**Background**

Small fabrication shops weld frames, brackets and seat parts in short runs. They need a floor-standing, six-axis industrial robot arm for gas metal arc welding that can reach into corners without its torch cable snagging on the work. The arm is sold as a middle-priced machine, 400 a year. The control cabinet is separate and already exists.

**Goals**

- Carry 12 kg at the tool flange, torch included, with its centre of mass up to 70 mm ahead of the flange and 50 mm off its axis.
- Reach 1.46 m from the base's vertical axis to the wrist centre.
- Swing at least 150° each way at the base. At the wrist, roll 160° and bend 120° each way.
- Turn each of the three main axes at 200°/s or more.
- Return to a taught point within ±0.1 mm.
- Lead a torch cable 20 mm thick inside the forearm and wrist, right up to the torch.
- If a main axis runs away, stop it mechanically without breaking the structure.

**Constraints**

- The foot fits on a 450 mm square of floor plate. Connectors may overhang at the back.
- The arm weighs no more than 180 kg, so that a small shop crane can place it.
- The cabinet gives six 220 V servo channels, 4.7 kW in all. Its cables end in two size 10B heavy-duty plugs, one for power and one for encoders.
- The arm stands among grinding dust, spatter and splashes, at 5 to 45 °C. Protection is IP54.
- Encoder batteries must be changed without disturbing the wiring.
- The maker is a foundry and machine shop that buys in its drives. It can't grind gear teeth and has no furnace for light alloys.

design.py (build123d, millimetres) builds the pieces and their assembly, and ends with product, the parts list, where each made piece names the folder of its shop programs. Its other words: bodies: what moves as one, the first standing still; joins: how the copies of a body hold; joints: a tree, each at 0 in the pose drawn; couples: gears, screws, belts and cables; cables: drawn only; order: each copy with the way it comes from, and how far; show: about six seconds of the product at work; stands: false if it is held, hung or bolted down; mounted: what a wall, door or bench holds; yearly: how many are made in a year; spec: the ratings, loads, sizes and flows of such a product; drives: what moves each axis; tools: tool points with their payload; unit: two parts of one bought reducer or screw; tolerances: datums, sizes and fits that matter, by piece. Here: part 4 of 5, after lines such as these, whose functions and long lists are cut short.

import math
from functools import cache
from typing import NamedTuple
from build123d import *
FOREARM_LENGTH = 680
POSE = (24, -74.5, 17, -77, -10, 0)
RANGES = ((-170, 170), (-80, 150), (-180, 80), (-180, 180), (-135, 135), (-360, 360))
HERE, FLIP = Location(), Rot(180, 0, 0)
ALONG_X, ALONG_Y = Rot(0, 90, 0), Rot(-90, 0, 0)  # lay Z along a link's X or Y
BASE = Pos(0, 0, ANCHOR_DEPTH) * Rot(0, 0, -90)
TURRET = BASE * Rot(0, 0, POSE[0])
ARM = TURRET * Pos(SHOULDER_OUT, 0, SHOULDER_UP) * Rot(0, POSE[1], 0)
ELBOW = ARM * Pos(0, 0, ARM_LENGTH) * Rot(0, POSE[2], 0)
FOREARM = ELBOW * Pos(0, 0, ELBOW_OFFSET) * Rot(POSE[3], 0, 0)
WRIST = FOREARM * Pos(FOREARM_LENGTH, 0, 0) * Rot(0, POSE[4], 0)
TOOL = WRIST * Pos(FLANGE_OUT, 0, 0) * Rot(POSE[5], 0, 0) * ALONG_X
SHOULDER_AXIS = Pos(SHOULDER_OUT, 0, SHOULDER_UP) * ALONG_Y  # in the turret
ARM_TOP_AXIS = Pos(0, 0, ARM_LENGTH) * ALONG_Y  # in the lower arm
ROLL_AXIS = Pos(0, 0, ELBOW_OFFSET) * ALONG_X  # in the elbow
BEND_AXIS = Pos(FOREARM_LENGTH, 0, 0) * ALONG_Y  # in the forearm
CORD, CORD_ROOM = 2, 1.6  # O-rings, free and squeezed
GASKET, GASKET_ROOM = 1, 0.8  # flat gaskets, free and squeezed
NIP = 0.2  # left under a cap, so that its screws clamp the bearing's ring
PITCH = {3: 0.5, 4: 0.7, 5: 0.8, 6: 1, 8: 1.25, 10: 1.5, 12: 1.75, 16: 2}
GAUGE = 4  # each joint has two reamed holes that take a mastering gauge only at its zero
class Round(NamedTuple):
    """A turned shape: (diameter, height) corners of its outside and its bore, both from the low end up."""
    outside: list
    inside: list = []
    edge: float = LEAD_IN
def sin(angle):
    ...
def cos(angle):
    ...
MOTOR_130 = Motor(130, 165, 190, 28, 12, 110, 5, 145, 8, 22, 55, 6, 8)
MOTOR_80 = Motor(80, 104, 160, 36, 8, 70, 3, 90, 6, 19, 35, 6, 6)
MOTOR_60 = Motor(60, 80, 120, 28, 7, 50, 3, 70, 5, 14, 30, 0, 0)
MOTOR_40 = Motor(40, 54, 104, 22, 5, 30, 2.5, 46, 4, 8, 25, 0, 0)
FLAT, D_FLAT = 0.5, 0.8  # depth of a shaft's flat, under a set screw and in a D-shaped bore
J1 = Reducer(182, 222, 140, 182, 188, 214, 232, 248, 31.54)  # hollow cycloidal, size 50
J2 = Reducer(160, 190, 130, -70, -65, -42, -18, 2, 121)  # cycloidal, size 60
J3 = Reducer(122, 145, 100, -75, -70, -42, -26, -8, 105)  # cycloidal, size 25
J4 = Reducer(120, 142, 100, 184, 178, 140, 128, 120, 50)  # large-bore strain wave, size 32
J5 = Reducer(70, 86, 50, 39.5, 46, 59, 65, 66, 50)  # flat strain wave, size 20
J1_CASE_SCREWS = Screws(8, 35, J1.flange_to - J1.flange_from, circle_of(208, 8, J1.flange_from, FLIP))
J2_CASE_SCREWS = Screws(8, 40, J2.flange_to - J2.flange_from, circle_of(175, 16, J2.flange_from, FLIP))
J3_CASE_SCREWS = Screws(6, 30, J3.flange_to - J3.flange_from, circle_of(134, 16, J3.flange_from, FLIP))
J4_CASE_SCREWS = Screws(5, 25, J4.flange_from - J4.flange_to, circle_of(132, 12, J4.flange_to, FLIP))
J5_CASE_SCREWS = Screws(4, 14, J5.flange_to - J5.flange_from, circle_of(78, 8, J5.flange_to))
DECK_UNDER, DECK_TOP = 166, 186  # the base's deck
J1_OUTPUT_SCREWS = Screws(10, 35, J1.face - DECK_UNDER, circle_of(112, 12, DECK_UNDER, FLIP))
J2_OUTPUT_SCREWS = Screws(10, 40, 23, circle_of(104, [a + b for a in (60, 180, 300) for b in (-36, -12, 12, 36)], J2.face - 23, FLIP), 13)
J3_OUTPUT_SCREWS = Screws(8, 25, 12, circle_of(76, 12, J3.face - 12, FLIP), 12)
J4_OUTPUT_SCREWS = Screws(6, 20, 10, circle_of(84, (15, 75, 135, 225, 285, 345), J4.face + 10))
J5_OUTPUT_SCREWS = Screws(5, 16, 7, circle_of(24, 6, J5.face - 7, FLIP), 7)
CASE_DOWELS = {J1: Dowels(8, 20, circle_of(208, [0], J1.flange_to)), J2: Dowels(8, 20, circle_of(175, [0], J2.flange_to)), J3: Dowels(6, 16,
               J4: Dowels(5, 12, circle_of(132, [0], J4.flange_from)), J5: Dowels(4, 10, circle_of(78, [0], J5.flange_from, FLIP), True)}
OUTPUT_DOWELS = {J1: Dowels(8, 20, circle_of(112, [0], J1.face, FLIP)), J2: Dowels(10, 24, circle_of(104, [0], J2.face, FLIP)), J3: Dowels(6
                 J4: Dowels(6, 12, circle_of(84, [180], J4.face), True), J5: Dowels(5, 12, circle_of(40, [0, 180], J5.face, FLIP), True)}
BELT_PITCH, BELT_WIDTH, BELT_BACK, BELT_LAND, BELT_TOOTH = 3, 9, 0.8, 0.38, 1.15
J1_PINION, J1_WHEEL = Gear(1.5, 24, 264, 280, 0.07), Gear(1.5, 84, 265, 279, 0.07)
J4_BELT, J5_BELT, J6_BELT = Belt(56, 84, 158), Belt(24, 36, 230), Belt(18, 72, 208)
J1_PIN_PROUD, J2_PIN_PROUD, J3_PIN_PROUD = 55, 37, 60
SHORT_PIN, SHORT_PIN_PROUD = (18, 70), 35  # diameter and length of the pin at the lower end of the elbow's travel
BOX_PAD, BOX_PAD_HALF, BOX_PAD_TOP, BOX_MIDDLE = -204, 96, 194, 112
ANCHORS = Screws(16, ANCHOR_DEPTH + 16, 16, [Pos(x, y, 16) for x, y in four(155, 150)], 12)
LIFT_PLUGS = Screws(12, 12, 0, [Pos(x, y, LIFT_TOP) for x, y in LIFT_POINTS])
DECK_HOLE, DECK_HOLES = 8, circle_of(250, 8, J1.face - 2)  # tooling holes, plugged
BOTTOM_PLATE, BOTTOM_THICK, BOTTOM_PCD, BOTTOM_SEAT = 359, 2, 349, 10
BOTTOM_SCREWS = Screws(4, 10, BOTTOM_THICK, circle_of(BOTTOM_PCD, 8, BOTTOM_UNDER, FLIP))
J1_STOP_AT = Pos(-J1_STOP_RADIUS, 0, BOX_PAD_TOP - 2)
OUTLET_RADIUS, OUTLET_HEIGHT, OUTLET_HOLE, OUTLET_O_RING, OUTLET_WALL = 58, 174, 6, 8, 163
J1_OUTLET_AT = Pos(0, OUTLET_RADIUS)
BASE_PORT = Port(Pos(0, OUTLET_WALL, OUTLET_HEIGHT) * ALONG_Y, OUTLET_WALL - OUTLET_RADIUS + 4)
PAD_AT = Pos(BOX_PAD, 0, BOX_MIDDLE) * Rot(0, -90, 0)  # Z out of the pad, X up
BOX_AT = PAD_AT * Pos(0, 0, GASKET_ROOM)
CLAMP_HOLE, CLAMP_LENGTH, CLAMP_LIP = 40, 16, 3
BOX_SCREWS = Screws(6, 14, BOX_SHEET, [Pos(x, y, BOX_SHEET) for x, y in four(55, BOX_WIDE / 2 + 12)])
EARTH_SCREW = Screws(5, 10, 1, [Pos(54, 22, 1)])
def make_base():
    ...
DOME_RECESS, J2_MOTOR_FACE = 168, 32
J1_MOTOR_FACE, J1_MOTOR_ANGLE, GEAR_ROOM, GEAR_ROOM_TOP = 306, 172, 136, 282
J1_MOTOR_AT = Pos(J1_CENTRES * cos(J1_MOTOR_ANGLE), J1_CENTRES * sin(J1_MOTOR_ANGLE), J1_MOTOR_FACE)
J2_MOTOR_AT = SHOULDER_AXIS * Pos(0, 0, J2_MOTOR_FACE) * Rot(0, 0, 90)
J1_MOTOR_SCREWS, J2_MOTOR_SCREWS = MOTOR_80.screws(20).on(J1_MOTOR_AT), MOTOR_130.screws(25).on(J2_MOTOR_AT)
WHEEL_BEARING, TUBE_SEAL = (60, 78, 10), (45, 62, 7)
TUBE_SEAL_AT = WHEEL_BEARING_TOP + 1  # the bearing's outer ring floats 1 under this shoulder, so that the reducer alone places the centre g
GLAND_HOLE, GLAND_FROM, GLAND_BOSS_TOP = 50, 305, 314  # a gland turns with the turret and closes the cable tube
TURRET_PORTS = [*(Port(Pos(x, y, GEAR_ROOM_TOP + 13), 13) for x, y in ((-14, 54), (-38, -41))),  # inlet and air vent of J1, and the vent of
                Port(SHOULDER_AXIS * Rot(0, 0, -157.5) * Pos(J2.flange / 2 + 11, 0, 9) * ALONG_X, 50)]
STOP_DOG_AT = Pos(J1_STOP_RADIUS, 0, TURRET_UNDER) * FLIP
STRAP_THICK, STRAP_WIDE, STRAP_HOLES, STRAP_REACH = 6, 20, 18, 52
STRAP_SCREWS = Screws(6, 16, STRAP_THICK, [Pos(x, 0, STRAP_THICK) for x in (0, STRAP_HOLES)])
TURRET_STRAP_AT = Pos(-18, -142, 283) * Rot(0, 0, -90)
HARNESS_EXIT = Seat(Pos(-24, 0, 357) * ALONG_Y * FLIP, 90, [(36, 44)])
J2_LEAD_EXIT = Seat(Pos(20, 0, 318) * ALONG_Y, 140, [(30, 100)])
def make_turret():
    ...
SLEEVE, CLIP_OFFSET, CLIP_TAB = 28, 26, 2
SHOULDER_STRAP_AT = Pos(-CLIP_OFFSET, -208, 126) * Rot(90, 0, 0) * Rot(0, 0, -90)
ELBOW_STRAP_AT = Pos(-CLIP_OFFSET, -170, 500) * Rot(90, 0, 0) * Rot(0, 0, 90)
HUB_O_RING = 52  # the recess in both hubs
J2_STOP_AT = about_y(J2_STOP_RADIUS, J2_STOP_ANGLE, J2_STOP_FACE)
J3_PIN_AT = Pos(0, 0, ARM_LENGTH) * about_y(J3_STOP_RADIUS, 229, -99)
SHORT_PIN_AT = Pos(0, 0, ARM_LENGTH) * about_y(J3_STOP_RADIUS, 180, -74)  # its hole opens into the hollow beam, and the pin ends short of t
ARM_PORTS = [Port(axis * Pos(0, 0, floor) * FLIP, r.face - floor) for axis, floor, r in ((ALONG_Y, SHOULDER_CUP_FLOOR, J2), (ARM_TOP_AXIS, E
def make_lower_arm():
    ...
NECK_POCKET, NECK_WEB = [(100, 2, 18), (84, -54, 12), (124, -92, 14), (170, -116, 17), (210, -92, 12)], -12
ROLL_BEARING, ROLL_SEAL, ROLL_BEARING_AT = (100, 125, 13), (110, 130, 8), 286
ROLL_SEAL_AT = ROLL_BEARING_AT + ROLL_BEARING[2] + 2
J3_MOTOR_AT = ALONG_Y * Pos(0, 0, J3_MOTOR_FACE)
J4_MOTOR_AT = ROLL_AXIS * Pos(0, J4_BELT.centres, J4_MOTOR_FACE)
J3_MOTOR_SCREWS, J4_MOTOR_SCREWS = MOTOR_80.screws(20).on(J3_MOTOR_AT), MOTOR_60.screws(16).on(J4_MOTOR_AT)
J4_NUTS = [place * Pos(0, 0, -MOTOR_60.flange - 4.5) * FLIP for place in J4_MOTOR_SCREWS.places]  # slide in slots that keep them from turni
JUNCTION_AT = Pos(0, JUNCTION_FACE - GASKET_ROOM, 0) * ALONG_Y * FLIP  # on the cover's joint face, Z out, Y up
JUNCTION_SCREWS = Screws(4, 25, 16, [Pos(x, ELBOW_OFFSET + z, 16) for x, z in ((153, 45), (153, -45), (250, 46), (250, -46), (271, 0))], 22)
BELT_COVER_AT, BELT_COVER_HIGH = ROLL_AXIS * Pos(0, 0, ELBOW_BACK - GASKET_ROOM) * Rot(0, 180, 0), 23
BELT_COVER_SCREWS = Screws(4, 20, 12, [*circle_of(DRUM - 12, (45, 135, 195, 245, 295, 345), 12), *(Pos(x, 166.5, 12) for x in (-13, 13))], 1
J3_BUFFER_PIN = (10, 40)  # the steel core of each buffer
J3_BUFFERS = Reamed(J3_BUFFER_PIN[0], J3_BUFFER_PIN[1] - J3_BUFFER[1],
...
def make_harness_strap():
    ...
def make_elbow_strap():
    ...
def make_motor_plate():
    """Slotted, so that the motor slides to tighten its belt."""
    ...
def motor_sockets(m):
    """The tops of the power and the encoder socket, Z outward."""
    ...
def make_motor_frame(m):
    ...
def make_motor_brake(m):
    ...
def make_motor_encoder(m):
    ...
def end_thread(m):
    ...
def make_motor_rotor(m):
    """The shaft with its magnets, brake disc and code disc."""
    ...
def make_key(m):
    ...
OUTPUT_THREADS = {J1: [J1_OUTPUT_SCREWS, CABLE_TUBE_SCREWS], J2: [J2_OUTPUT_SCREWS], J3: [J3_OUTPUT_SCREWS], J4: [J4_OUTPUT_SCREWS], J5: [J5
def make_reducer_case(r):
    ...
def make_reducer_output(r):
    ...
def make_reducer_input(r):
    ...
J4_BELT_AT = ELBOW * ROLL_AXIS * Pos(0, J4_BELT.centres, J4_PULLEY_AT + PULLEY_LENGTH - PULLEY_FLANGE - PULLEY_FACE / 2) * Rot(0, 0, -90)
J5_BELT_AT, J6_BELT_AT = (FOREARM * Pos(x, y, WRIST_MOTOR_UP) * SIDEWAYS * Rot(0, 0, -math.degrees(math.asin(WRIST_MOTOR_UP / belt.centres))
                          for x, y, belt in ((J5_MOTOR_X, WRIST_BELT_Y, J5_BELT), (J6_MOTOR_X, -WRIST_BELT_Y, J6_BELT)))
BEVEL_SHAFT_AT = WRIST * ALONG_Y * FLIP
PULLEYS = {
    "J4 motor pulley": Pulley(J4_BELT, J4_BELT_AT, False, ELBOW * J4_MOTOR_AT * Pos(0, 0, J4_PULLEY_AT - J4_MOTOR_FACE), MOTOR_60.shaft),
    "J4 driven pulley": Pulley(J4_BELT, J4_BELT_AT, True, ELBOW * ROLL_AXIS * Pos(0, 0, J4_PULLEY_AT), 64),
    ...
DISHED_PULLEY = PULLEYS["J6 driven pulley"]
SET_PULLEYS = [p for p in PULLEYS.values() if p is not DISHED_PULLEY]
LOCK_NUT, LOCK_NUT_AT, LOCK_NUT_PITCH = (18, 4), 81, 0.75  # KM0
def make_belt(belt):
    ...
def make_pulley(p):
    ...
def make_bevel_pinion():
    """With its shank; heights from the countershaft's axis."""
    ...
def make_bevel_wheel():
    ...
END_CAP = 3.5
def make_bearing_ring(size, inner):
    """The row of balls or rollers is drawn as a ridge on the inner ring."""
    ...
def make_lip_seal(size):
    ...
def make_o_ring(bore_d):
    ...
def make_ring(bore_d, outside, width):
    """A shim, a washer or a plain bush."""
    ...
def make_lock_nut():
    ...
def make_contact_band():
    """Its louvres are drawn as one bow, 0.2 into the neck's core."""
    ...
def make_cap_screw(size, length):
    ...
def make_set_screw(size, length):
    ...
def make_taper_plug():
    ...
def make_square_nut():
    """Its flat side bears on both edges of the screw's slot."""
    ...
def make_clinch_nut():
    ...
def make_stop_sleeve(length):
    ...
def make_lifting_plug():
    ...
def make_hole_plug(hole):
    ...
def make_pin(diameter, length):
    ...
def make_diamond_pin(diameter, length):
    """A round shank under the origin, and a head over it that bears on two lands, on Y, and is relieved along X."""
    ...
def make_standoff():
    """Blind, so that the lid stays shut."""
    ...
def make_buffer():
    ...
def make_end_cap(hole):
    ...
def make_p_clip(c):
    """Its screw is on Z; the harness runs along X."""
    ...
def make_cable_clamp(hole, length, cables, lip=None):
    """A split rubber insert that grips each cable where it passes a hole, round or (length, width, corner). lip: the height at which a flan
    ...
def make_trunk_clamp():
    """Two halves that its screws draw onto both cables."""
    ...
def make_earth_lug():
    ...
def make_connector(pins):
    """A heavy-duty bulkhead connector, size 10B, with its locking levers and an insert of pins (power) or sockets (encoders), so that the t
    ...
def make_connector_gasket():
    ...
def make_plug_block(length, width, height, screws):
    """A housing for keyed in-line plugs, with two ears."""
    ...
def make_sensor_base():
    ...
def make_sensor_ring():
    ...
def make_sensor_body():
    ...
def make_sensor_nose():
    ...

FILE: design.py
def make_contact_tip():
    back, end = HOLDER_END - TIP_SHANK, HOLDER_END + TIP_LENGTH
    return turned_piece(Round([(6, back), (6, HOLDER_END), (9, HOLDER_END), (9, end - 8), (5, end)], [(3, back), (1.3, back + 2), (1.3, end)], 0.3))


# ---------------------------------------------------------------- where the sub-assemblies stand
PAD, BOX, SHOULDER, ROLL = BASE * PAD_AT, BASE * BOX_AT, TURRET * SHOULDER_AXIS, ELBOW * ROLL_AXIS
FORK, WRIST_X, WRIST_Y, SHAFT, TIP = FOREARM * BEND_AXIS, WRIST * ALONG_X, WRIST * ALONG_Y, WRIST * COUNTERSHAFT_AT, TOOL * NECK_END
J1_WHEEL_AT = TURRET * Rot(0, 0, J1_MOTOR_ANGLE)
J1_ROTOR_TURN = Rot(0, 0, J1_MOTOR_ANGLE + 180 + 180 / J1_PINION.teeth)
J1_PINION_AT = TURRET * J1_MOTOR_AT * Pos(0, 0, -J1_MOTOR_FACE) * J1_ROTOR_TURN
MOTORS = {"J1": (MOTOR_80, TURRET * J1_MOTOR_AT), "J2": (MOTOR_130, TURRET * J2_MOTOR_AT), "J3": (MOTOR_80, ELBOW * J3_MOTOR_AT),
          "J4": (MOTOR_60, ELBOW * J4_MOTOR_AT), "J5": (MOTOR_40, FOREARM * J5_MOTOR_AT), "J6": (MOTOR_40, FOREARM * J6_MOTOR_AT)}
J1_MOTOR, J2_MOTOR, J3_MOTOR, J4_MOTOR, J5_MOTOR, J6_MOTOR = (at for _, at in MOTORS.values())
STRAPS = [TURRET * TURRET_STRAP_AT, ARM * SHOULDER_STRAP_AT, ARM * ELBOW_STRAP_AT]
CLIPS = [STRAPS[0] * Pos(STRAP_REACH, 0, STRAP_THICK) * Rot(0, 0, 190), STRAPS[1] * Pos(STRAP_REACH, 0, 0) * FLIP * Rot(0, 0, 170), STRAPS[2] * STRAP_KNEE * Pos(STRAP_LEG, 0) * FLIP]
# In each clip a split insert grips both trunks, and the sleeves are tied on at its ends
CLIP_INSERT = (SLEEVE + 0.2, 16, TRUNKS)
CLIP_INSERTS = [at * Pos(0, CLIP_OFFSET, SLEEVE / 2 + 2.5) * Rot(0, 0, turn) * ALONG_X * Rot(0, 0, 90) * Pos(0, 0, -CLIP_INSERT[1] / 2) for at, turn in zip(CLIPS, (180, 0, 0))]
DISCS = [FOREARM * at * Pos(FOREARM_LENGTH, 0, FORK_COVER_HIGH - DISC_SUNK) for at in (RIGHT_COVER_AT, LEFT_COVER_AT)]
GREASE_PLUGS = [*(TURRET * p.at for p in TURRET_PORTS), *(ARM * p.at for p in ARM_PORTS), ELBOW * J3_VENT.at, BASE * BASE_PORT.at]
HUB_O_RINGS = [ARM * axis * Pos(0, 0, r.face - CORD_ROOM / 2) for axis, r in ((ALONG_Y, J2), (ARM_TOP_AXIS, J3))]
UNDER_COVER = Pos(0, 0, -(GASKET + GASKET_ROOM) / 2)
STOPS = [BASE * J1_STOP_AT, ARM * J2_STOP_AT]
CLAMP_FROM = BOX_PAD - GASKET_ROOM - CLAMP_BAR_AT.position.Z - CLAMP_BAR[2] - CLAMP_LIP
CLAMP_AT = Pos(CLAMP_FROM, 0, BOX_MIDDLE) * ALONG_X
GLAND_LENGTH = GLAND_BOSS_TOP + CLAMP_LIP - GLAND_FROM
J2_LEADS = [(10, -4.5, 0), (6, 6.5, 0)]
BUSHINGS = {  # all split: where it stands; its hole, its length and the cables that it grips
    "Harness bushing": (TURRET * HARNESS_EXIT.at * Pos(0, 0, 50), (HARNESS_EXIT.steps[0][0], 16, TRUNKS)),
    "Junction bushing": (ELBOW * LEAD_LUG.at, (LEAD_LUG.steps[0][0], LEAD_LUG.top, [(COIL_JACKET, 0, 0)])),
    "Lead bushing": (TURRET * J2_LEAD_EXIT.at * Pos(0, 0, 114), (J2_LEAD_EXIT.steps[0][0], 14, J2_LEADS)),
    "Duct bushing": (ELBOW * DUCT_EXIT.at * Pos(0, 0, NECK_WEB - 10), (DUCT_EXIT.steps[0][0], 10, [(12, 0, 0)]))}
JUNCTION_BLOCK, LEAD_BOX = (30, 40, 20), (40, 30, 70)
NUT = TOOL * Rot(0, 0, 120)
SENSOR_PLUG = TOOL * SENSOR_OUTLET * Pos(-8, 0, 50) * Rot(0, -12, 0)

# Every screw and set screw goes in with thread-locker, which also seals the wrist's grease plugs
SCREWS = {  # name: the set, the frames that it stands in, and its body
    "Anchor screw": (ANCHORS, [BASE], "base"), "Box screw": (BOX_SCREWS, [BOX], "base"), "Connector plate screw": (CONNECTOR_PLATE_SCREWS, [BOX], "base"),
    "Connector screw": (CONNECTOR_SCREWS, [BOX * at for at in CONNECTORS_AT], "base"), "Board screw": (BOARD_SCREWS, [BOX * LID_AT], "base"),
    "Lid screw": (LID_SCREWS, [BOX * LID_AT], "base"), "Trunk clamp screw": (TRUNK_CLAMP_SCREWS, [ELBOW * JUNCTION_AT * TRUNK_CLAMP_AT], "elbow"),
    "J1 output screw": (J1_OUTPUT_SCREWS, [BASE], "base"), "Cable tube screw": (CABLE_TUBE_SCREWS, [BASE], "base"), "Earth screw": (EARTH_SCREW, [PAD], "base"),
    "Bottom screw": (BOTTOM_SCREWS, [BASE], "base"),
    "J1 case screw": (J1_CASE_SCREWS, [TURRET], "turret"), "Centre gear screw": (CENTRE_GEAR_SCREWS, [J1_WHEEL_AT], "j1 centre gear"),
    "Pinion screw": (PINION_SCREW, [J1_PINION_AT], "j1 rotor"), "J1 motor screw": (J1_MOTOR_SCREWS, [TURRET], "turret"),
    "J2 case screw": (J2_CASE_SCREWS, [SHOULDER], "turret"), "J2 motor screw": (J2_MOTOR_SCREWS, [TURRET], "turret"), "J2 input screw": (J2_INPUT_SCREW, [SHOULDER], "j2 rotor"),
    "J2 output screw": (J2_OUTPUT_SCREWS, [ARM * ALONG_Y], "lower arm"), "Turret strap screw": (STRAP_SCREWS, STRAPS[:1], "turret"), "Arm strap screw": (STRAP_SCREWS, STRAPS[1:], "lower arm"),
    "Turret clip screw": (CLIP_SCREW, CLIPS[:1], "turret"), "Arm clip screw": (CLIP_SCREW, CLIPS[1:], "lower arm"),
    "J3 output screw": (J3_OUTPUT_SCREWS, [ARM * ARM_TOP_AXIS], "lower arm"), "J3 case screw": (J3_CASE_SCREWS, [ELBOW * ALONG_Y], "elbow"),
    "J3 motor screw": (J3_MOTOR_SCREWS, [ELBOW], "elbow"), "J3 input screw": (J3_INPUT_SCREW, [ELBOW * ALONG_Y], "j3 rotor"),
    "J4 case screw": (J4_CASE_SCREWS, [ROLL], "elbow"), "J4 motor screw": (J4_MOTOR_SCREWS, [ELBOW], "elbow"), "Belt cover screw": (BELT_COVER_SCREWS, [ELBOW * BELT_COVER_AT], "elbow"),
    "Junction cover screw": (JUNCTION_SCREWS, [ELBOW * JUNCTION_AT], "elbow"), "Plug block screw": (JUNCTION_BLOCK_SCREWS, [ELBOW * JUNCTION_AT * JUNCTION_BLOCK_AT], "elbow"),
    "Guide screw": (GUIDE_RIM_SCREWS, [ROLL], "elbow"), "Lead box screw": (LEAD_BOX_SCREWS, [ELBOW * LEAD_BOX_AT], "elbow"),
    "J4 output screw": (J4_OUTPUT_SCREWS, [FOREARM * ALONG_X], "forearm"), "Coil clip screw": (COIL_CLIP_SCREW, [FOREARM * ALONG_X * COIL_CLIP_AT], "forearm"),
    "Root screw": (ROOT_SCREWS, [FOREARM * ALONG_X], "forearm"), "J5 case screw": (J5_CASE_SCREWS, [FOREARM * BEND_AXIS], "forearm"),
    "J5 motor screw": (WRIST_MOTOR_SCREWS, [J5_MOTOR], "forearm"), "J6 motor screw": (WRIST_MOTOR_SCREWS, [J6_MOTOR], "forearm"),
    "J5 plate screw": (PLATE_SCREWS, [J5_MOTOR], "forearm"), "J6 plate screw": (PLATE_SCREWS, [J6_MOTOR], "forearm"),
    "Right cover screw": (FORK_SCREWS, [FOREARM * RIGHT_COVER_AT], "forearm"), "Left cover screw": (LEFT_FORK_SCREWS, [FOREARM * LEFT_COVER_AT], "forearm"),
    "J5 output screw": (J5_OUTPUT_SCREWS, [WRIST * ALONG_Y], "wrist"), "Trunnion screw": (TRUNNION_SCREWS, [WRIST * ALONG_Y], "wrist"),
    "Shaft screw": (SHAFT_SCREW, [SHAFT], "j6 countershaft"), "Retainer screw": (RETAINER_SCREWS, [WRIST * ALONG_X], "wrist"), "Flange screw": (FLANGE_SCREWS, [WRIST * ALONG_X], "tool"),
    "Tool screw": (TOOL_SCREWS, [TOOL], "tool"), "Sensor screw": (SENSOR_SCREWS, [TOOL], "tool"), "Nut screw": (NUT_SCREW, [NUT], "tool")}
PAINTED = ("J2 case screw", "J2 output screw", "J3 case screw", "J3 output screw", "Root screw")
DOWEL_PINS = {  # name: the set, its frame, its body, and the piece that it is pressed into
    "J1 output dowel": (OUTPUT_DOWELS[J1], BASE, "base", "Base"), "J1 case dowel": (CASE_DOWELS[J1], TURRET, "turret", "Turret"),
    "J2 case dowel": (CASE_DOWELS[J2], SHOULDER, "turret", "Turret"), "J2 output dowel": (OUTPUT_DOWELS[J2], ARM * ALONG_Y, "lower arm", "Lower arm"),
    "J3 output dowel": (OUTPUT_DOWELS[J3], ARM * ARM_TOP_AXIS, "lower arm", "Lower arm"), "J3 case dowel": (CASE_DOWELS[J3], ELBOW * ALONG_Y, "elbow", "Elbow housing"),
    "J4 case dowel": (CASE_DOWELS[J4], ROLL, "elbow", "Elbow housing"), "J4 output dowel": (OUTPUT_DOWELS[J4], FOREARM * ALONG_X, "forearm", "J4 reducer output"),
    "Root dowel": (ROOT_DOWEL, FOREARM * ALONG_X, "forearm", "Forearm"), "J5 case dowel": (CASE_DOWELS[J5], FORK, "forearm", "J5 reducer case"),
    "J5 output dowel": (OUTPUT_DOWELS[J5], WRIST_Y, "wrist", "J5 reducer output"), "Retainer dowel": (RETAINER_DOWEL, WRIST_X, "wrist", "Wrist body"),
    "Flange dowel": (FLANGE_DOWEL, WRIST_X, "tool", "Tool flange")}
PLAIN_DOWELS = ("Root dowel", "Retainer dowel", "Flange dowel")  # round, between two made pieces; the reducers have diamond pins


def screws(name):
    s, frames, _ = SCREWS[name]
    return [frame * place * make_cap_screw(s.size, s.length) for frame in frames for place in s.places]


def dowels(name):
    """A diamond pin is relieved toward the joint's axis, so that it takes the turn and leaves the centring to the spigot."""
    d, frame, *_ = DOWEL_PINS[name]
    if name in PLAIN_DOWELS:
        return [frame * place * Pos(0, 0, -d.length / 2) * make_pin(d.size, d.length) for place in d.places]
    holes = [(at, at.inverse().position) for at in (d.under if d.pressed_under else d.over).places]
    return [frame * at * Rot(0, 0, math.degrees(math.atan2(axis.Y, axis.X))) * make_diamond_pin(d.size, d.length) for at, axis in holes]

if __name__ == "__main__":
    assembly = Compound(children=[
        BASE * make_base(),  # Base-1
        *screws("Anchor screw"),  # Anchor screw
        *[BASE * place * make_lifting_plug() for place in LIFT_PLUGS.places],  # Lifting plug
        *[BASE * place * make_hole_plug(DECK_HOLE) for place in DECK_HOLES],  # Hole plug
        BASE * Pos(0, 0, BOTTOM_SEAT) * UNDER_COVER * make_bottom_gasket(),  # Bottom gasket-1
        BASE * make_bottom_plate(),  # Bottom plate-1
        *screws("Bottom screw"),  # Bottom screw
        *[at * Pos(0, 0, proud) * make_stop_pin() for at, proud in zip(STOPS, (J1_PIN_PROUD, J2_PIN_PROUD))],  # Stop pin
        STOPS[0] * make_stop_sleeve(J1_PIN_PROUD),  # J1 buffer-1
        BOX * make_connector_box(),  # Connector box-1
        *[BOX * at * make_box_end() for at in BOX_ENDS_AT],  # Box end
        BOX * UNDER_COVER * make_box_gasket(),  # Box gasket-1
        *[BOX * at * make_clinch_nut() for at in CLINCH_NUTS + LID_NUTS],  # Clinch nut
        BOX * CLAMP_BAR_AT * make_clamp_bar(),  # Clamp bar-1
        BOX * LID_AT * make_battery_lid(),  # Battery lid-1
        BOX * BOARD_WALL * UNDER_COVER * make_lid_gasket(),  # Lid gasket-1
        *screws("Lid screw"),  # Lid screw
        BOX * Pos(0, 0, PLATE_UNDER) * UNDER_COVER * make_plate_gasket(),  # Plate gasket-1
        *screws("Box screw"),  # Box screw
        BOX * make_connector_plate(),  # Connector plate-1
        *screws("Connector plate screw"),  # Connector plate screw
        BOX * CONNECTORS_AT[0] * make_connector(True),  # Power connector-1
        BOX * CONNECTORS_AT[1] * make_connector(False),  # Encoder connector-1
        *[BOX * at * UNDER_COVER * make_connector_gasket() for at in CONNECTORS_AT],  # Connector gasket
        *screws("Connector screw"),  # Connector screw
        *[BOX * LID_AT * Pos(x, y) * make_standoff() for x, y in BOARD_HOLES],  # Standoff
        BOX * LID_AT * Pos(0, 0, STANDOFF[1]) * make_battery_board(),  # Battery board-1
        *screws("Board screw"),  # Board screw
        BASE * make_reducer_output(J1),  # J1 reducer output-1
        *screws("J1 output screw"),  # J1 output screw
        *dowels("J1 output dowel"),  # J1 output dowel
        BASE * J1_OUTLET_AT * Pos(0, 0, J1.face - CORD_ROOM / 2) * make_o_ring(OUTLET_O_RING),  # Outlet O-ring-1
        BASE * make_cable_tube(),  # Cable tube-1
        BASE * make_tube_liner(),  # Tube liner-1
        BASE * Pos(0, 0, sum(TUBE_GROOVE) / 2) * make_o_ring(J1_THROUGH - 2 * CORD),  # Cable tube O-ring-1
        *screws("Cable tube screw"),  # Cable tube screw
        BASE * CLAMP_AT * make_cable_clamp(CLAMP_HOLE, CLAMP_LENGTH, TUBE_CABLES, 0),  # Cable clamp-1
        PAD * EARTH_SCREW.places[0] * Pos(0, 0, -EARTH_SCREW.grip) * make_earth_lug(),  # Earth lug-1
        *screws("Earth screw"),  # Earth screw

        TURRET * make_turret(),  # Turret-1
        TURRET * make_reducer_case(J1),  # J1 reducer case-1
        *screws("J1 case screw"),  # J1 case screw
        *dowels("J1 case dowel"),  # J1 case dowel
        TURRET * Pos(0, 0, J1.spigot + CORD_ROOM / 2) * make_o_ring(J1.body - 2 * CORD),  # J1 case O-ring-1
        J1_WHEEL_AT * make_reducer_input(J1),  # J1 reducer input-1
        J1_WHEEL_AT * make_centre_gear(),  # Centre gear-1
        *screws("Centre gear screw"),  # Centre gear screw
        TURRET * Pos(0, 0, GEAR_ROOM_TOP) * make_bearing_ring(WHEEL_BEARING, False),  # Centre bearing outer ring-1
        TURRET * Pos(0, 0, GEAR_ROOM_TOP) * make_bearing_ring(WHEEL_BEARING, True),  # Centre bearing inner ring-1
        TURRET * Pos(0, 0, TUBE_SEAL_AT) * make_lip_seal(TUBE_SEAL),  # Cable tube seal-1
        J1_MOTOR * make_motor_frame(MOTOR_80),  # J1 motor stator-1
        J1_MOTOR * J1_ROTOR_TURN * make_motor_rotor(MOTOR_80),  # J1 motor rotor-1
        J1_MOTOR * make_motor_brake(MOTOR_80),  # J1 motor brake-1
        J1_MOTOR * make_motor_encoder(MOTOR_80),  # J1 motor encoder-1
        J1_MOTOR * J1_ROTOR_TURN * make_key(MOTOR_80),  # J1 key-1
        J1_MOTOR * Pos(0, 0, -CORD_ROOM / 2) * make_o_ring(MOTOR_80.pilot),  # J1 motor O-ring-1
        *screws("J1 motor screw"),  # J1 motor screw
        J1_PINION_AT * make_pinion(),  # Pinion-1
        J1_PINION_AT * make_pinion_washer(),  # Pinion washer-1
        *screws("Pinion screw"),  # Pinion screw
        TURRET * STOP_DOG_AT * make_stop_dog(),  # Stop dog-1
        *[at * Pos(0, 0, -1) * make_taper_plug() for at in GREASE_PLUGS],  # Grease plug
        BUSHINGS["Harness bushing"][0] * make_cable_clamp(*BUSHINGS["Harness bushing"][1]),  # Harness bushing-1
        BUSHINGS["Lead bushing"][0] * make_cable_clamp(*BUSHINGS["Lead bushing"][1]),  # Lead bushing-1
        TURRET * Pos(0, 0, GLAND_FROM) * make_cable_clamp(GLAND_HOLE, GLAND_LENGTH, TUBE_CABLES, GLAND_LENGTH - CLAMP_LIP),  # Tube gland-1
        SHOULDER * make_reducer_case(J2),  # J2 reducer case-1
        *screws("J2 case screw"),  # J2 case screw
        *dowels("J2 case dowel"),  # J2 case dowel
        SHOULDER * Pos(0, 0, J2.spigot + CORD_ROOM / 2) * make_o_ring(J2.body - 2 * CORD),  # J2 case O-ring-1
        J2_MOTOR * Pos(0, 0, -J2_MOTOR_FACE) * make_reducer_input(J2),  # J2 reducer input-1
        *screws("J2 input screw"),  # J2 input screw
        J2_MOTOR * make_motor_frame(MOTOR_130),  # J2 motor stator-1
        J2_MOTOR * make_motor_rotor(MOTOR_130),  # J2 motor rotor-1
        J2_MOTOR * make_motor_brake(MOTOR_130),  # J2 motor brake-1
        J2_MOTOR * make_motor_encoder(MOTOR_130),  # J2 motor encoder-1
        J2_MOTOR * make_key(MOTOR_130),  # J2 key-1
        J2_MOTOR * Pos(0, 0, -CORD_ROOM / 2) * make_o_ring(MOTOR_130.pilot),  # J2 motor O-ring-1
        *screws("J2 motor screw"),  # J2 motor screw
        *[at * make_harness_strap() for at in STRAPS[:2]],  # Harness strap
        STRAPS[2] * make_elbow_strap(),  # Elbow strap-1
        *[at * make_p_clip(HARNESS_CLIP) for at in CLIPS],  # Harness clip
        *[at * make_cable_clamp(*CLIP_INSERT) for at in CLIP_INSERTS],  # Clip insert
        *screws("Turret strap screw"),  # Turret strap screw
        *screws("Turret clip screw"),  # Turret clip screw

        ARM * make_lower_arm(),  # Lower arm-1
        ARM * ALONG_Y * make_reducer_output(J2),  # J2 reducer output-1
        *screws("J2 output screw"),  # J2 output screw
        *dowels("J2 output dowel"),  # J2 output dowel
        ARM * ARM_TOP_AXIS * make_reducer_output(J3),  # J3 reducer output-1
        *[at * make_o_ring(HUB_O_RING - 2 * CORD) for at in HUB_O_RINGS],  # Hub O-ring
        *screws("J3 output screw"),  # J3 output screw
        *dowels("J3 output dowel"),  # J3 output dowel
        *screws("Arm strap screw"),  # Arm strap screw
        *screws("Arm clip screw"),  # Arm clip screw
        STOPS[1] * make_stop_sleeve(J2_PIN_PROUD),  # J2 buffer-1
        ARM * J3_PIN_AT * Pos(0, 0, J3_PIN_PROUD) * make_stop_pin(),  # J3 stop pin-1
        ARM * SHORT_PIN_AT * Pos(0, 0, SHORT_PIN_PROUD) * make_short_stop_pin(),  # Short stop pin-1

        ELBOW * make_elbow_housing(),  # Elbow housing-1
        ELBOW * ALONG_Y * make_reducer_case(J3),  # J3 reducer case-1
        *screws("J3 case screw"),  # J3 case screw
        *dowels("J3 case dowel"),  # J3 case dowel
        ELBOW * ALONG_Y * Pos(0, 0, J3.spigot + CORD_ROOM / 2) * make_o_ring(J3.body - 2 * CORD),  # J3 case O-ring-1
        ELBOW * ALONG_Y * make_reducer_input(J3),  # J3 reducer input-1
        *screws("J3 input screw"),  # J3 input screw
        J3_MOTOR * make_motor_frame(MOTOR_80),  # J3 motor stator-1
        J3_MOTOR * make_motor_rotor(MOTOR_80),  # J3 motor rotor-1
        J3_MOTOR * make_motor_brake(MOTOR_80),  # J3 motor brake-1
        J3_MOTOR * make_motor_encoder(MOTOR_80),  # J3 motor encoder-1
        J3_MOTOR * make_key(MOTOR_80),  # J3 key-1
        J3_MOTOR * Pos(0, 0, -CORD_ROOM / 2) * make_o_ring(MOTOR_80.pilot),  # J3 motor O-ring-1
        *screws("J3 motor screw"),  # J3 motor screw
        *[ELBOW * place * make_buffer() for place in J3_BUFFERS.places],  # J3 buffer
        *[ELBOW * place * Pos(0, 0, -J3_BUFFERS.depth) * make_pin(*J3_BUFFER_PIN) for place in J3_BUFFERS.places],  # J3 buffer pin
        ROLL * make_reducer_case(J4),  # J4 reducer case-1
        ROLL * make_reducer_input(J4),  # J4 reducer input-1
        *screws("J4 case screw"),  # J4 case screw
        *dowels("J4 case dowel"),  # J4 case dowel
        J4_MOTOR * make_motor_frame(MOTOR_60),  # J4 motor stator-1
        J4_MOTOR * make_motor_rotor(MOTOR_60),  # J4 motor rotor-1
        J4_MOTOR * make_motor_brake(MOTOR_60),  # J4 motor brake-1
        J4_MOTOR * make_motor_encoder(MOTOR_60),  # J4 motor encoder-1
        *screws("J4 motor screw"),  # J4 motor screw
        *[ELBOW * at * make_square_nut() for at in J4_NUTS],  # J4 motor nut
        PULLEYS["J4 motor pulley"].at * make_pulley(PULLEYS["J4 motor pulley"]),  # J4 motor pulley-1
        PULLEYS["J4 driven pulley"].at * make_pulley(PULLEYS["J4 driven pulley"]),  # J4 driven pulley-1
        J4_BELT_AT * make_belt(J4_BELT),  # J4 belt-1
        *[p.at * p.screw_at * make_set_screw(4, 4) for p in SET_PULLEYS],  # Set screw
        ROLL * Pos(0, 0, ROLL_BEARING_AT) * make_bearing_ring(ROLL_BEARING, False),  # Roll bearing outer ring-1
        ROLL * Pos(0, 0, ROLL_BEARING_AT) * make_bearing_ring(ROLL_BEARING, True),  # Roll bearing inner ring-1
        ROLL * Pos(0, 0, ROLL_SEAL_AT) * make_lip_seal(ROLL_SEAL),  # Roll seal-1
        ELBOW * BELT_COVER_AT * make_belt_cover(),  # Belt cover-1
        ELBOW * BELT_COVER_AT * UNDER_COVER * make_belt_gasket(),  # Belt gasket-1
        *screws("Belt cover screw"),  # Belt cover screw
        ROLL * make_guide_tube(),  # Guide tube-1
        ROLL * Pos(0, 0, sum(GUIDE_GROOVE) / 2) * make_o_ring(GUIDE_SEAT - 2 * CORD),  # Guide O-ring-1
        *screws("Guide screw"),  # Guide screw
        ELBOW * JUNCTION_AT * make_junction_cover(),  # Junction cover-1
        ELBOW * JUNCTION_AT * UNDER_COVER * make_junction_gasket(),  # Junction gasket-1
        ELBOW * JUNCTION_AT * make_inlet_grommet(TRUNKS),  # Inlet grommet-1
        ELBOW * JUNCTION_AT * SPARE_INLET * make_inlet_grommet([]),  # Blind grommet-1
        ELBOW * JUNCTION_AT * TRUNK_CLAMP_AT * make_trunk_clamp(),  # Trunk clamp-1
        *screws("Trunk clamp screw"),  # Trunk clamp screw
        BUSHINGS["Junction bushing"][0] * make_cable_clamp(*BUSHINGS["Junction bushing"][1]),  # Junction bushing-1
        *screws("Junction cover screw"),  # Junction cover screw
        ELBOW * JUNCTION_AT * JUNCTION_BLOCK_AT * make_plug_block(*JUNCTION_BLOCK, JUNCTION_BLOCK_SCREWS),  # Plug block-1
        *screws("Plug block screw"),  # Plug block screw
        ELBOW * LEAD_BOX_AT * make_plug_block(*LEAD_BOX, LEAD_BOX_SCREWS),  # Lead box-1
        *screws("Lead box screw"),  # Lead box screw
        BUSHINGS["Duct bushing"][0] * make_cable_clamp(*BUSHINGS["Duct bushing"][1]),  # Duct bushing-1

        FOREARM * make_forearm(),  # Forearm-1
        FOREARM * ALONG_X * make_reducer_output(J4),  # J4 reducer output-1
        FOREARM * ALONG_X * make_roll_tube(),  # Roll tube-1
        FOREARM * ALONG_X * make_seal_ring(),  # Seal ring-1
        FOREARM * ALONG_X * Pos(0, 0, GUIDE_BUSH_AT) * make_ring(*GUIDE_BUSH),  # Guide bush-1
        FOREARM * ALONG_X * Pos(0, 0, GUIDE_SEAL_AT) * make_lip_seal(GUIDE_SEAL),  # Guide seal-1
        *screws("J4 output screw"),  # J4 output screw
        *dowels("J4 output dowel"),  # J4 output dowel
        FOREARM * ALONG_X * make_coil_guard(),  # Coil guard-1
        FOREARM * ALONG_X * COIL_CLIP_AT * make_p_clip(COIL_CLIP),  # Coil clip-1
        *screws("Coil clip screw"),  # Coil clip screw
        *screws("Root screw"),  # Root screw
        *dowels("Root dowel"),  # Root dowel
        FOREARM * ALONG_X * LEAD_WAY_AT * Pos(0, 0, ROOT_SEAT + 1) * make_cable_clamp(LEAD_WAY, 12, WRIST_LEADS),  # Lead clamp-1
        *[at * make_motor_plate() for at in (J5_MOTOR, J6_MOTOR)],  # Motor plate
        J5_MOTOR * make_motor_frame(MOTOR_40),  # J5 motor stator-1
        J5_MOTOR * make_motor_rotor(MOTOR_40),  # J5 motor rotor-1
        J5_MOTOR * make_motor_brake(MOTOR_40),  # J5 motor brake-1
        J5_MOTOR * make_motor_encoder(MOTOR_40),  # J5 motor encoder-1
        *screws("J5 motor screw"),  # J5 motor screw
        *screws("J5 plate screw"),  # J5 plate screw
        J6_MOTOR * make_motor_frame(MOTOR_40),  # J6 motor stator-1
        J6_MOTOR * make_motor_rotor(MOTOR_40),  # J6 motor rotor-1
        J6_MOTOR * make_motor_brake(MOTOR_40),  # J6 motor brake-1
        J6_MOTOR * make_motor_encoder(MOTOR_40),  # J6 motor encoder-1
        *screws("J6 motor screw"),  # J6 motor screw
        *screws("J6 plate screw"),  # J6 plate screw
        PULLEYS["J5 motor pulley"].at * make_pulley(PULLEYS["J5 motor pulley"]),  # J5 motor pulley-1
        PULLEYS["J5 driven pulley"].at * make_pulley(PULLEYS["J5 driven pulley"]),  # J5 driven pulley-1
        PULLEYS["J6 motor pulley"].at * make_pulley(PULLEYS["J6 motor pulley"]),  # J6 motor pulley-1
        PULLEYS["J6 driven pulley"].at * make_pulley(PULLEYS["J6 driven pulley"]),  # J6 driven pulley-1
        J5_BELT_AT * make_belt(J5_BELT),  # J5 belt-1
        J6_BELT_AT * make_belt(J6_BELT),  # J6 belt-1
        FOREARM * BEND_AXIS * make_reducer_case(J5),  # J5 reducer case-1
        FOREARM * BEND_AXIS * make_reducer_input(J5),  # J5 reducer input-1
        *screws("J5 case screw"),  # J5 case screw
        *dowels("J5 case dowel"),  # J5 case dowel
        FOREARM * BEND_AXIS * Pos(0, 0, -FORK_HALF) * make_bearing_ring(TIP_BEARING, False),  # Fork bearing outer ring-1
        FOREARM * BEND_AXIS * Pos(0, 0, -FORK_HALF) * make_bearing_ring(TIP_BEARING, True),  # Fork bearing inner ring-1
        FOREARM * FORK_J5_GAUGE.places[0] * make_hole_plug(GAUGE),  # Gauge plug-1
        FOREARM * RIGHT_COVER_AT * make_right_fork_cover(),  # Right fork cover-1
        *screws("Right cover screw"),  # Right cover screw
        FOREARM * LEFT_COVER_AT * make_left_fork_cover(),  # Left fork cover-1
        *screws("Left cover screw"),  # Left cover screw
        FOREARM * RIGHT_COVER_AT * UNDER_COVER * make_fork_gasket(),  # Fork gasket-1
        FOREARM * LEFT_COVER_AT * UNDER_COVER * Pos(0, 0, GASKET) * FLIP * make_fork_gasket(),  # Fork gasket-2
        *[at * make_wrist_disc() for at in DISCS],  # Wrist disc

        WRIST * make_wrist_body(),  # Wrist body-1
        *[WRIST * p.at * Pos(0, 0, -1) * make_set_screw(p.size, p.plug) for p in WRIST_PORTS],  # Wrist grease plug
        WRIST * ALONG_Y * make_reducer_output(J5),  # J5 reducer output-1
        *screws("J5 output screw"),  # J5 output screw
        *dowels("J5 output dowel"),  # J5 output dowel
        BEVEL_SHAFT_AT * Pos(0, 0, CHEEK_INNER + END_CAP) * FLIP * make_end_cap(BEVEL_ROOM),  # End cap-1
        WRIST * ALONG_Y * make_trunnion(),  # Trunnion-1
        *screws("Trunnion screw"),  # Trunnion screw
        WRIST_Y * Pos(0, 0, BEVEL_BEARING_AT) * make_bearing_ring(BEVEL_BEARING, False),  # Bevel bearing outer ring-1
        WRIST_Y * Pos(0, 0, BEVEL_BEARING_AT) * make_bearing_ring(BEVEL_BEARING, True),  # Bevel bearing inner ring-1
        WRIST_Y * Pos(0, 0, PULLEY_BEARING_AT) * make_bearing_ring(PULLEY_BEARING, False),  # Pulley bearing outer ring-1
        WRIST_Y * Pos(0, 0, PULLEY_BEARING_AT) * make_bearing_ring(PULLEY_BEARING, True),  # Pulley bearing inner ring-1
        WRIST_Y * make_bevel_spacer(),  # Bevel spacer-1
        WRIST_Y * Pos(0, 0, TRUNNION_END) * make_ring(BEVEL_BEARING[0] + 0.05, 16, SHIM),  # Pinion shim-1
        BEVEL_SHAFT_AT * Pos(0, 0, -COUNTERSHAFT_Y) * make_bevel_pinion(),  # Bevel pinion-1
        BEVEL_SHAFT_AT * Pos(0, 0, LOCK_NUT_AT) * make_lock_nut(),  # Lock nut-1
        SHAFT * make_bevel_wheel(),  # Bevel wheel-1
        SHAFT * Pos(0, 0, BEVEL_WHEEL_BACK) * make_ring(SHAFT_BEARING[0] + 0.05, 14, SHIM),  # Wheel shim-1
        SHAFT * Pos(0, 0, BEVEL_WHEEL_TOE - SHAFT_WASHER[2]) * make_ring(*SHAFT_WASHER),  # Shaft washer-1
        *screws("Shaft screw"),  # Shaft screw
        SHAFT * make_countershaft(),  # Countershaft-1
        SHAFT * make_spacer(),  # Spacer-1
        *[SHAFT * Pos(0, 0, x) * make_bearing_ring(SHAFT_BEARING, False) for x in SHAFT_BEARINGS_AT],  # Shaft bearing outer ring
        *[SHAFT * Pos(0, 0, x) * make_bearing_ring(SHAFT_BEARING, True) for x in SHAFT_BEARINGS_AT],  # Shaft bearing inner ring
        SHAFT * make_eccentric_bush(),  # Eccentric bush-1
        WRIST * BUSH_SCREW_AT * Pos(0, 0, BUSH_SCREW[1]) * make_set_screw(*BUSH_SCREW),  # Bush screw-1
        WRIST * BUSH_AT * Pos(0, 0, BUSH_CAP_AT + END_CAP) * FLIP * make_end_cap(BUSH_ENTRY),  # Bush cap-1
        WRIST * ALONG_X * Pos(0, 0, WHEEL_SEAL_AT + WHEEL_SEAL[2]) * FLIP * make_lip_seal(WHEEL_SEAL),  # Gear seal-1
        WRIST * ALONG_X * make_output_gear(),  # Output gear-1

        WRIST * ALONG_X * Pos(0, 0, FLANGE_BEARING_AT) * make_bearing_ring(FLANGE_BEARING, False),  # Flange bearing outer ring-1
        WRIST * ALONG_X * Pos(0, 0, FLANGE_BEARING_AT) * make_bearing_ring(FLANGE_BEARING, True),  # Flange bearing inner ring-1
        WRIST * ALONG_X * make_bearing_retainer(),  # Bearing retainer-1
        WRIST_X * Pos(0, 0, WRIST_FRONT + NIP - CORD_ROOM / 2) * make_o_ring(FLANGE_BEARING[1]),  # Retainer O-ring-1
        WRIST * ALONG_X * Pos(0, 0, RETAINER_TOP - FLANGE_SEAL[2]) * make_lip_seal(FLANGE_SEAL),  # Flange seal-1
        *screws("Retainer screw"),  # Retainer screw
        *dowels("Retainer dowel"),  # Retainer dowel
        WRIST * ALONG_X * make_tool_flange(),  # Tool flange-1
        *screws("Flange screw"),  # Flange screw
        *dowels("Flange dowel"),  # Flange dowel

        TOOL * TOOL_DOWEL_AT * Pos(0, 0, -TOOL_DOWEL[1] / 2) * make_pin(*TOOL_DOWEL),  # Tool dowel-1
        TOOL * make_torch_insulator(),  # Torch insulator-1
        *screws("Tool screw"),  # Tool screw
        TOOL * make_sensor_base(),  # Sensor base-1
        TOOL * make_sensor_ring(),  # Sensor ring-1
        TOOL * make_sensor_body(),  # Sensor body-1
        TOOL * make_sensor_nose(),  # Sensor nose-1
        *screws("Sensor screw"),  # Sensor screw
        TOOL * make_neck_socket(),  # Neck socket-1
        *[TOOL * at * make_set_screw(*SOCKET_SCREW) for at in SOCKET_SCREWS_AT],  # Socket screw
        TOOL * INDEX_PIN_AT * make_pin(*INDEX_PIN),  # Index pin-1
        TOOL * make_stem_bush(),  # Stem bush-1
        TOOL * make_power_stem(),  # Power stem-1
        *[TOOL * at * make_stem_pin() for at in STEM_PINS_AT],  # Stem pin
        TOOL * make_contact_band(),  # Contact band-1
        TOOL * Pos(0, 0, sum(STEM_GROOVE) / 2) * make_o_ring(NECK_CORE.outside),  # Stem O-ring-1
        TOOL * make_neck_core(),  # Neck core-1
        TOOL * make_neck_insulation(),  # Neck insulation-1
        TOOL * make_wire_liner(),  # Wire liner-1
        TOOL * make_gooseneck(),  # Gooseneck-1
        TOOL * make_neck_collar(),  # Neck collar-1
        NUT * make_neck_nut(),  # Neck nut-1
        *screws("Nut screw"),  # Nut screw
        TOOL * Pos(0, 0, NECK_NUT.outside[-1][1] + CORD / 2) * make_o_ring(JACKET.outside - 1),  # Neck ring-1
        TOOL * NECK_END * make_tip_holder(),  # Tip holder-1
        TOOL * NECK_END * make_neck_sleeve(),  # Neck sleeve-1
        TOOL * NECK_END * make_nozzle_seat(),  # Nozzle seat-1
        TOOL * NECK_END * SEAT_SCREW_AT * make_set_screw(4, 4),  # Seat screw-1
        TOOL * NECK_END * make_contact_tip(),  # Contact tip-1
        TOOL * NECK_END * make_nozzle(),  # Nozzle-1
    ])


# ---------------------------------------------------------------- the product
def point(frame, x=0, y=0, z=0):
    return [round(v, 4) for v in (frame * Pos(x, y, z)).position]


def way(frame, x=0, y=0, z=1):
    return [round(v, 7) for v in ((frame * Pos(x, y, z)).position - frame.position).normalized()]


def move(frame, x=0, y=0, z=0):
    return [round(v, 5) for v in (frame * Pos(x, y, z)).position - frame.position]


def one(*names):
    return [f"{name}-1" for name in names]


def many(name, count):
    return [f"{name}-{k + 1}" for k in range(count)]


def each(name):
    s, frames, _ = SCREWS[name]
    return many(name, len(s.places) * len(frames))


def pins_of(name):
    return many(name, len(DOWEL_PINS[name][0].places))


def thread(d, at, start, end, male=False, pitch=None):
    return {"male": male, "d": d, "pitch": pitch or PITCH[d], "from": point(at, z=start), "to": point(at, z=end)}


def threads_for(*sets):
    return [thread(s.size, place, -s.grip, -s.thread_end) for s in sets for place in s.places]


def made(name, material, finish, **more):
    return {name: {"folder": name.lower().replace(" ", "_"), "material": material, "finish": finish, **more}}


def bought(name, sold_as, material, finish, grams, **more):
    return {name: {"bought": sold_as, "material": material, "finish": finish, "grams": grams, **more}}


def sizes_of(cables):
    return " + ".join(str(d) for d, _, _ in cables)


def motor_pieces(axis, sold_as, grams):
    m = MOTORS[axis][0]
    return {**bought(f"{axis} motor stator", sold_as, "aluminium", BLACK, round(0.62 * grams)),
            **bought(f"{axis} motor rotor", sold_as, "steel", "bright steel", round(0.2 * grams), threads=threads_for(end_thread(m)) if m.key else []),
            **bought(f"{axis} motor brake", sold_as, "steel", "zinc steel", round(0.13 * grams)),
            **bought(f"{axis} motor encoder", sold_as, "aluminium", BLACK, round(0.05 * grams))}


def reducer_pieces(axis, r, sold_as, finish, grams):
    return {**bought(f"{axis} reducer case", sold_as, "alloy steel", finish, grams[0]),
            **bought(f"{axis} reducer output", sold_as, "alloy steel", "grey steel", grams[1], threads=threads_for(*OUTPUT_THREADS[r])),
            **bought(f"{axis} reducer input", sold_as, "alloy steel", "bright steel", grams[2], threads=threads_for(CENTRE_GEAR_SCREWS) if r == J1 else [])}


def bearing_pieces(name, kind, size, grams):
    sold_as = "%s %d x %d x %d" % (kind, *size)
    return {**bought(f"{name} outer ring", sold_as, "bearing steel", "ground steel", round(0.56 * grams, 1)),
            **bought(f"{name} inner ring", sold_as, "bearing steel", "ground steel", round(0.44 * grams, 1))}


def seal_piece(name, size, grams):
    return bought(name, "rotary shaft seal %d x %d x %d, type A, NBR" % size, "rubber NBR", "black rubber", grams)


def pulley_piece(name, grams):
    p = PULLEYS[name]
    sold_as = f"toothed pulley with {'one flange' if p.driven else 'two flanges'} for 9 mm HTD 3M belt, {p.belt[p.driven]} grooves, bored to order {p.bore} H7"
    return bought(name, sold_as, "aluminium 6061", "aluminium", grams, threads=[] if p is DISHED_PULLEY else [thread(4, p.screw_at, 1, FLAT - 4)])


def belt_piece(name, belt):
    return bought(name, f"timing belt HTD 3M, 9 wide, endless, {belt.teeth * BELT_PITCH} long, {belt.teeth} teeth", "rubber", "black rubber", round(belt.teeth * 0.06), flexible=True)


def motor_of(axis):
    return one(*(f"{axis} motor {part}" for part in ("stator", "rotor", "brake", "encoder")))


def fixed_motor(axis):
    return [name for name in motor_of(axis) if "rotor" not in name]


def reducer_of(axis):
    return one(*(f"{axis} reducer {part}" for part in ("case", "output", "input")))


def rings(name, k=1):
    return [f"{name} outer ring-{k}", f"{name} inner ring-{k}"]


def put(copies, frame=None, z=1, travel=40):
    """An assembly step: the copies come along the frame's Z, or against it."""
    copies = one(copies) if isinstance(copies, str) and copies[0] != "@" else [copies] if isinstance(copies, str) else copies
    return {"put": copies, "from": way(frame, z=z), "travel": travel} if frame else {"put": copies}


def drive_in(name, k=None):
    """An assembly step for a set of screws, or for those in its k-th frame."""
    s, frames, _ = SCREWS[name]
    count = len(s.places)
    return put(each(name) if k is None else each(name)[k * count:(k + 1) * count], frames[k or 0] * s.places[0], 1, s.length + s.sunk + 2)


def press_in(name, z, travel=30):
    """An assembly step for a set of dowels, which come along their frame's Z, or against it."""
    return put(pins_of(name), DOWEL_PINS[name][1], z, travel)


def group(name, *steps_in_order):
    return {"group": name, "steps": list(steps_in_order)}


def pulley_steps(name, z):
    k = list(PULLEYS).index(name)
    p = PULLEYS[name]
    if p is DISHED_PULLEY:
        return [put(name, p.at, z, 30), put("Lock nut", p.at, z, 20)]
    return [group(name, put(name), put([f"Set screw-{k + 1}"], p.at * p.screw_at, 1, 40)), put("@" + name, p.at, z, 30)]


def strap_steps(k, strap, clip_screw):
    clip = group(f"clip {k + 1}", put([f"Harness clip-{k + 1}"]), put([f"Clip insert-{k + 1}"], CLIP_INSERTS[k], 1, 20))
    return [group(f"clamp {k + 1}", put([strap]), clip, put(f"@clip {k + 1}", CLIPS[k]), put([clip_screw], CLIPS[k], 1, 12)), put(f"@clamp {k + 1}", STRAPS[k], 1, 60)]


def bushing_step(name):
    return put(name, BUSHINGS[name][0], 1, 80)


def belt_step(axis):
    """With the motor slid in, a belt is looped over the motor's pulley, slid onto the driven one from its open side, and tightened."""
    return {"put": one(f"{axis} belt"), "in_place": "wound"}


def hinge(name, on, moves, frame, axis=None):
    limits = {} if axis is None else {"range": [limit - POSE[axis] for limit in RANGES[axis]]}
    return {"name": name, "type": "hinge", "on": on, "moves": moves, "at": point(frame), "axis": way(frame), **limits}


def posed(*angles):
    return {f"j{k + 1}": angle - POSE[k] for k, angle in enumerate(angles)}


LINKS = {"base": BASE, "turret": TURRET, "lower arm": ARM, "elbow": ELBOW, "forearm": FOREARM, "tool": TOOL}


def via(link, place, heading):
    """A cable's station, in its link's own coordinates."""
    return [link, point(LINKS[link], *place), way(LINKS[link], *heading)]


def at_face(link, frame, z=1, x=0, y=0):
    return [link, point(frame, x, y), way(frame, z=z)]


def at_socket(link, axis, k, z=-1):
    m, at = MOTORS[axis]
    return at_face(link, at * motor_sockets(m)[k], z)


def cable(d, *stations, finish="black rubber"):
    return {"d": d, "finish": finish, "through": list(stations)}


# The harness makes one loose turn on the floor of the base, so that a metre of torsion cable shares the 170 degrees of J1. Its stations: x, y, z, heading, climb.
BASE_LOOP = [(CLAMP_FROM, 0, BOX_MIDDLE, 0, 0), (CLAMP_FROM + CLAMP_LENGTH, 0, BOX_MIDDLE, 0, 0), (-108, -42, 84, -50, -25), (0, -112, 40, 0, -4), (115, 0, 36, 90, 0),
             (0, 118, 36, 180, 0), (-98, 62, 44, 270, 10), (-52, 2, 76, 360, 32), (0, 0, DECK_UNDER - 6, 360, 90)]
# The shoulder's loop is 450 long from clip to clip: its radius is three diameters or more while the arm welds, and over five of the thicker trunk's through all of J2.
# The elbow's loop is 440 long from clip to inlet, which keeps it at a radius of three diameters or more through all of J3. Its stations: place, heading, and the way across the trunks.
ELBOW_LOOP = [((-16, -232, 40), (-0.34, -0.05, 0.94), (0.94, 0, 0.34)), ((-52, -211, 115), (-0.21, 0.46, 0.86), (0.97, 0, 0.24)),
              ((-27, -172, 188), (0.72, 0.33, 0.61), (0.65, 0, -0.76)), ((54, -151, 203), (0.94, 0.12, -0.3), (-0.3, 0, -0.95))]
INLET_AT = ELBOW * JUNCTION_AT * Pos(JUNCTION_INLET) * ALONG_X * Rot(0, 0, -90)  # Z along the trunks, X across them


def gripped(link, frame, length, x=0, y=0):
    """The stations at both ends of a clamp's hole."""
    return [at_face(link, frame * Pos(0, 0, z), 1, x, y) for z in (0, length)]


def from_base(n):
    """The n-th cable, from the power or the encoder connector through the clamp, round the loop, up the cable tube and through the gland."""
    k, (_, x, y) = n % 2, TUBE_CABLES[n]
    return [at_face("base", BOX * CONNECTORS_AT[k] * Pos(0, 1.6 * y, -16), -1),
            *(at_face("base", BASE * Pos(*place) * Rot(0, 0, heading) * Rot(0, 90 - climb, 0), 1, x, y) for *place, heading, climb in BASE_LOOP),
            *gripped("turret", TURRET * Pos(0, 0, GLAND_FROM), GLAND_LENGTH, x, y)]


def through_bushing(name, link, k=0):
    at, (_, length, cables) = BUSHINGS[name]
    return gripped(link, at, length, *cables[k][1:])


def sleeved_runs(side=0):
    """The harness from grip to grip: out of the turret, round the shoulder, through the arm, and round the elbow."""
    at, (_, length, _) = BUSHINGS["Harness bushing"]
    first, second, third = (gripped(link, insert, CLIP_INSERT[1], side) for link, insert in zip(("turret", "lower arm", "lower arm"), CLIP_INSERTS))
    return [[gripped("turret", at, length, side)[1], via("turret", (-50 + side, -140, 328), (-0.3, -1, -0.5)), first[0]],
            [first[1], via("turret", (60, -280 + side, 244), (1, 0, -0.12)), via("turret", (146, -272 + side, 304), (0.36, 0.25, 0.9)), second[0]],
            [second[1], via("lower arm", (side, -180, 112), (0, 0.15, 1)), via("lower arm", (side, -163, 290), (0, 0.1, 1)), via("lower arm", (side, -134, 518), (0, 0.02, 1)),
             via("lower arm", (side, -158, 554), (0, -sin(STRAP_BEND), cos(STRAP_BEND))), third[0]],
            [third[1], *(via("elbow", Vector(place) + Vector(across) * side, heading) for place, heading, across in ELBOW_LOOP), at_face("elbow", INLET_AT * Pos(0, 0, -1), 1, side)]]


def trunk(n):
    d, side, _ = TRUNKS[n]
    clamp_from, block_from = (at.position.X - length / 2 - JUNCTION_INLET[0] for at, length in ((TRUNK_CLAMP_AT, TRUNK_CLAMP[0]), (JUNCTION_BLOCK_AT, JUNCTION_BLOCK[0])))
    clamp_offset = JUNCTION_INLET[1] - TRUNK_CLAMP_AT.position.Y
    return cable(d, *from_base(n), through_bushing("Harness bushing", "turret", n)[0], *(station for run in sleeved_runs(side) for station in run),
                 at_face("elbow", INLET_AT * Pos(0, 0, INLET_WIDE - 1), 1, side), *gripped("elbow", INLET_AT * Pos(clamp_offset, 0, clamp_from), TRUNK_CLAMP[0], side),
                 at_face("elbow", INLET_AT * Pos(clamp_offset, 0, block_from), 1, side))


def round_roll_tube(angle, radius, along, slope=0):
    """A place on the wrist leads' way round the roll tube: Z along them, X outward. slope: how far they have turned toward the wrist."""
    return FOREARM * ALONG_X * Rot(0, 0, angle) * Pos(radius, 0, along) * Rot(90 - slope, 0, 0)


def from_junction(place):
    """A place on their way across the junction room, with the same axes."""
    return ELBOW * Pos(place) * ALONG_Y * Rot(0, 0, -90)


def coil(x=0, y=0):
    wound, rise, count = COIL_WRAP - POSE[3], COIL_TO - COIL_FROM, COIL_WRAP // 30
    radius, in_clip = COIL_RADIUS * COIL_WRAP / wound, COIL_CLIP_RADIUS + COIL_CLIP.outside / 2
    slope = math.degrees(math.atan(rise / (radius * math.radians(wound))))
    shares = [k / count * (wound + COIL_TAIL) / wound for k in range(count + 1)]
    turns = [round_roll_tube(COIL_CLIP_ANGLE + (1 - f) * wound, radius + (2 * f - 1) * (in_clip - radius), COIL_FROM + f * rise, slope) for f in shares]
    return [*gripped("elbow", from_junction(LEAD_LUG.at.position) * Pos(0, 0, -LEAD_LUG.top), LEAD_LUG.top, x, y),
            *(at_face("elbow" if f < 0.5 else "forearm", at, 1, x, y) for f, at in zip(shares, turns))]


# From the clip to the forearm the leads turn with the roll tube and don't flex. Their stations: angle, radius, place along the tube, slope.
CLIP_TO_FOREARM = [(225, 45, COIL_TO - 1, 0), (190, 43, COIL_TO + 5, 45), (180, LEAD_WAY_RADIUS, ROLL_SHOULDER_AT + 12, 90), (180, LEAD_WAY_RADIUS, 338, 90)]


def wrist_lead(axis, k):
    """From the plug block through the coil's jacket, then through the roll tube's shoulder and the clamp into the arch."""
    d, dx, dz = WRIST_LEADS[2 * (axis == "J5") + k]
    y = (MOTORS[axis][1] * motor_sockets(MOTOR_40)[k]).position
    y = (FOREARM.inverse() * Pos(y)).position.Y
    over = [*(via("forearm", (x, y, 79.5), (1, 0, 0)) for x in (366, 470)), via("forearm", (482, y, 68), (0, 0, -1))] if axis == "J6" else []
    laid_up = coil(math.copysign(d / 2, dz), math.copysign(d / 2, -dx))  # twisted round each other in the jacket, and drawn side by side
    return cable(d, at_face("elbow", from_junction((214, -139, 202)), 1, dz, -dx), *laid_up,
                 *(at_face("forearm", round_roll_tube(*station), 1, dz, -dx) for station in CLIP_TO_FOREARM), *over, at_socket("forearm", axis, k))


RED, BLACK = "#c4202a paint", "#1b1b1f paint"
ALUMINIUM_CASTINGS = ("Lower arm", "Elbow housing", "Forearm", "Wrist body", "Belt cover", "Right fork cover", "Left fork cover")
SENSOR = "torch collision sensor, through-arm type, with 24 V switch"
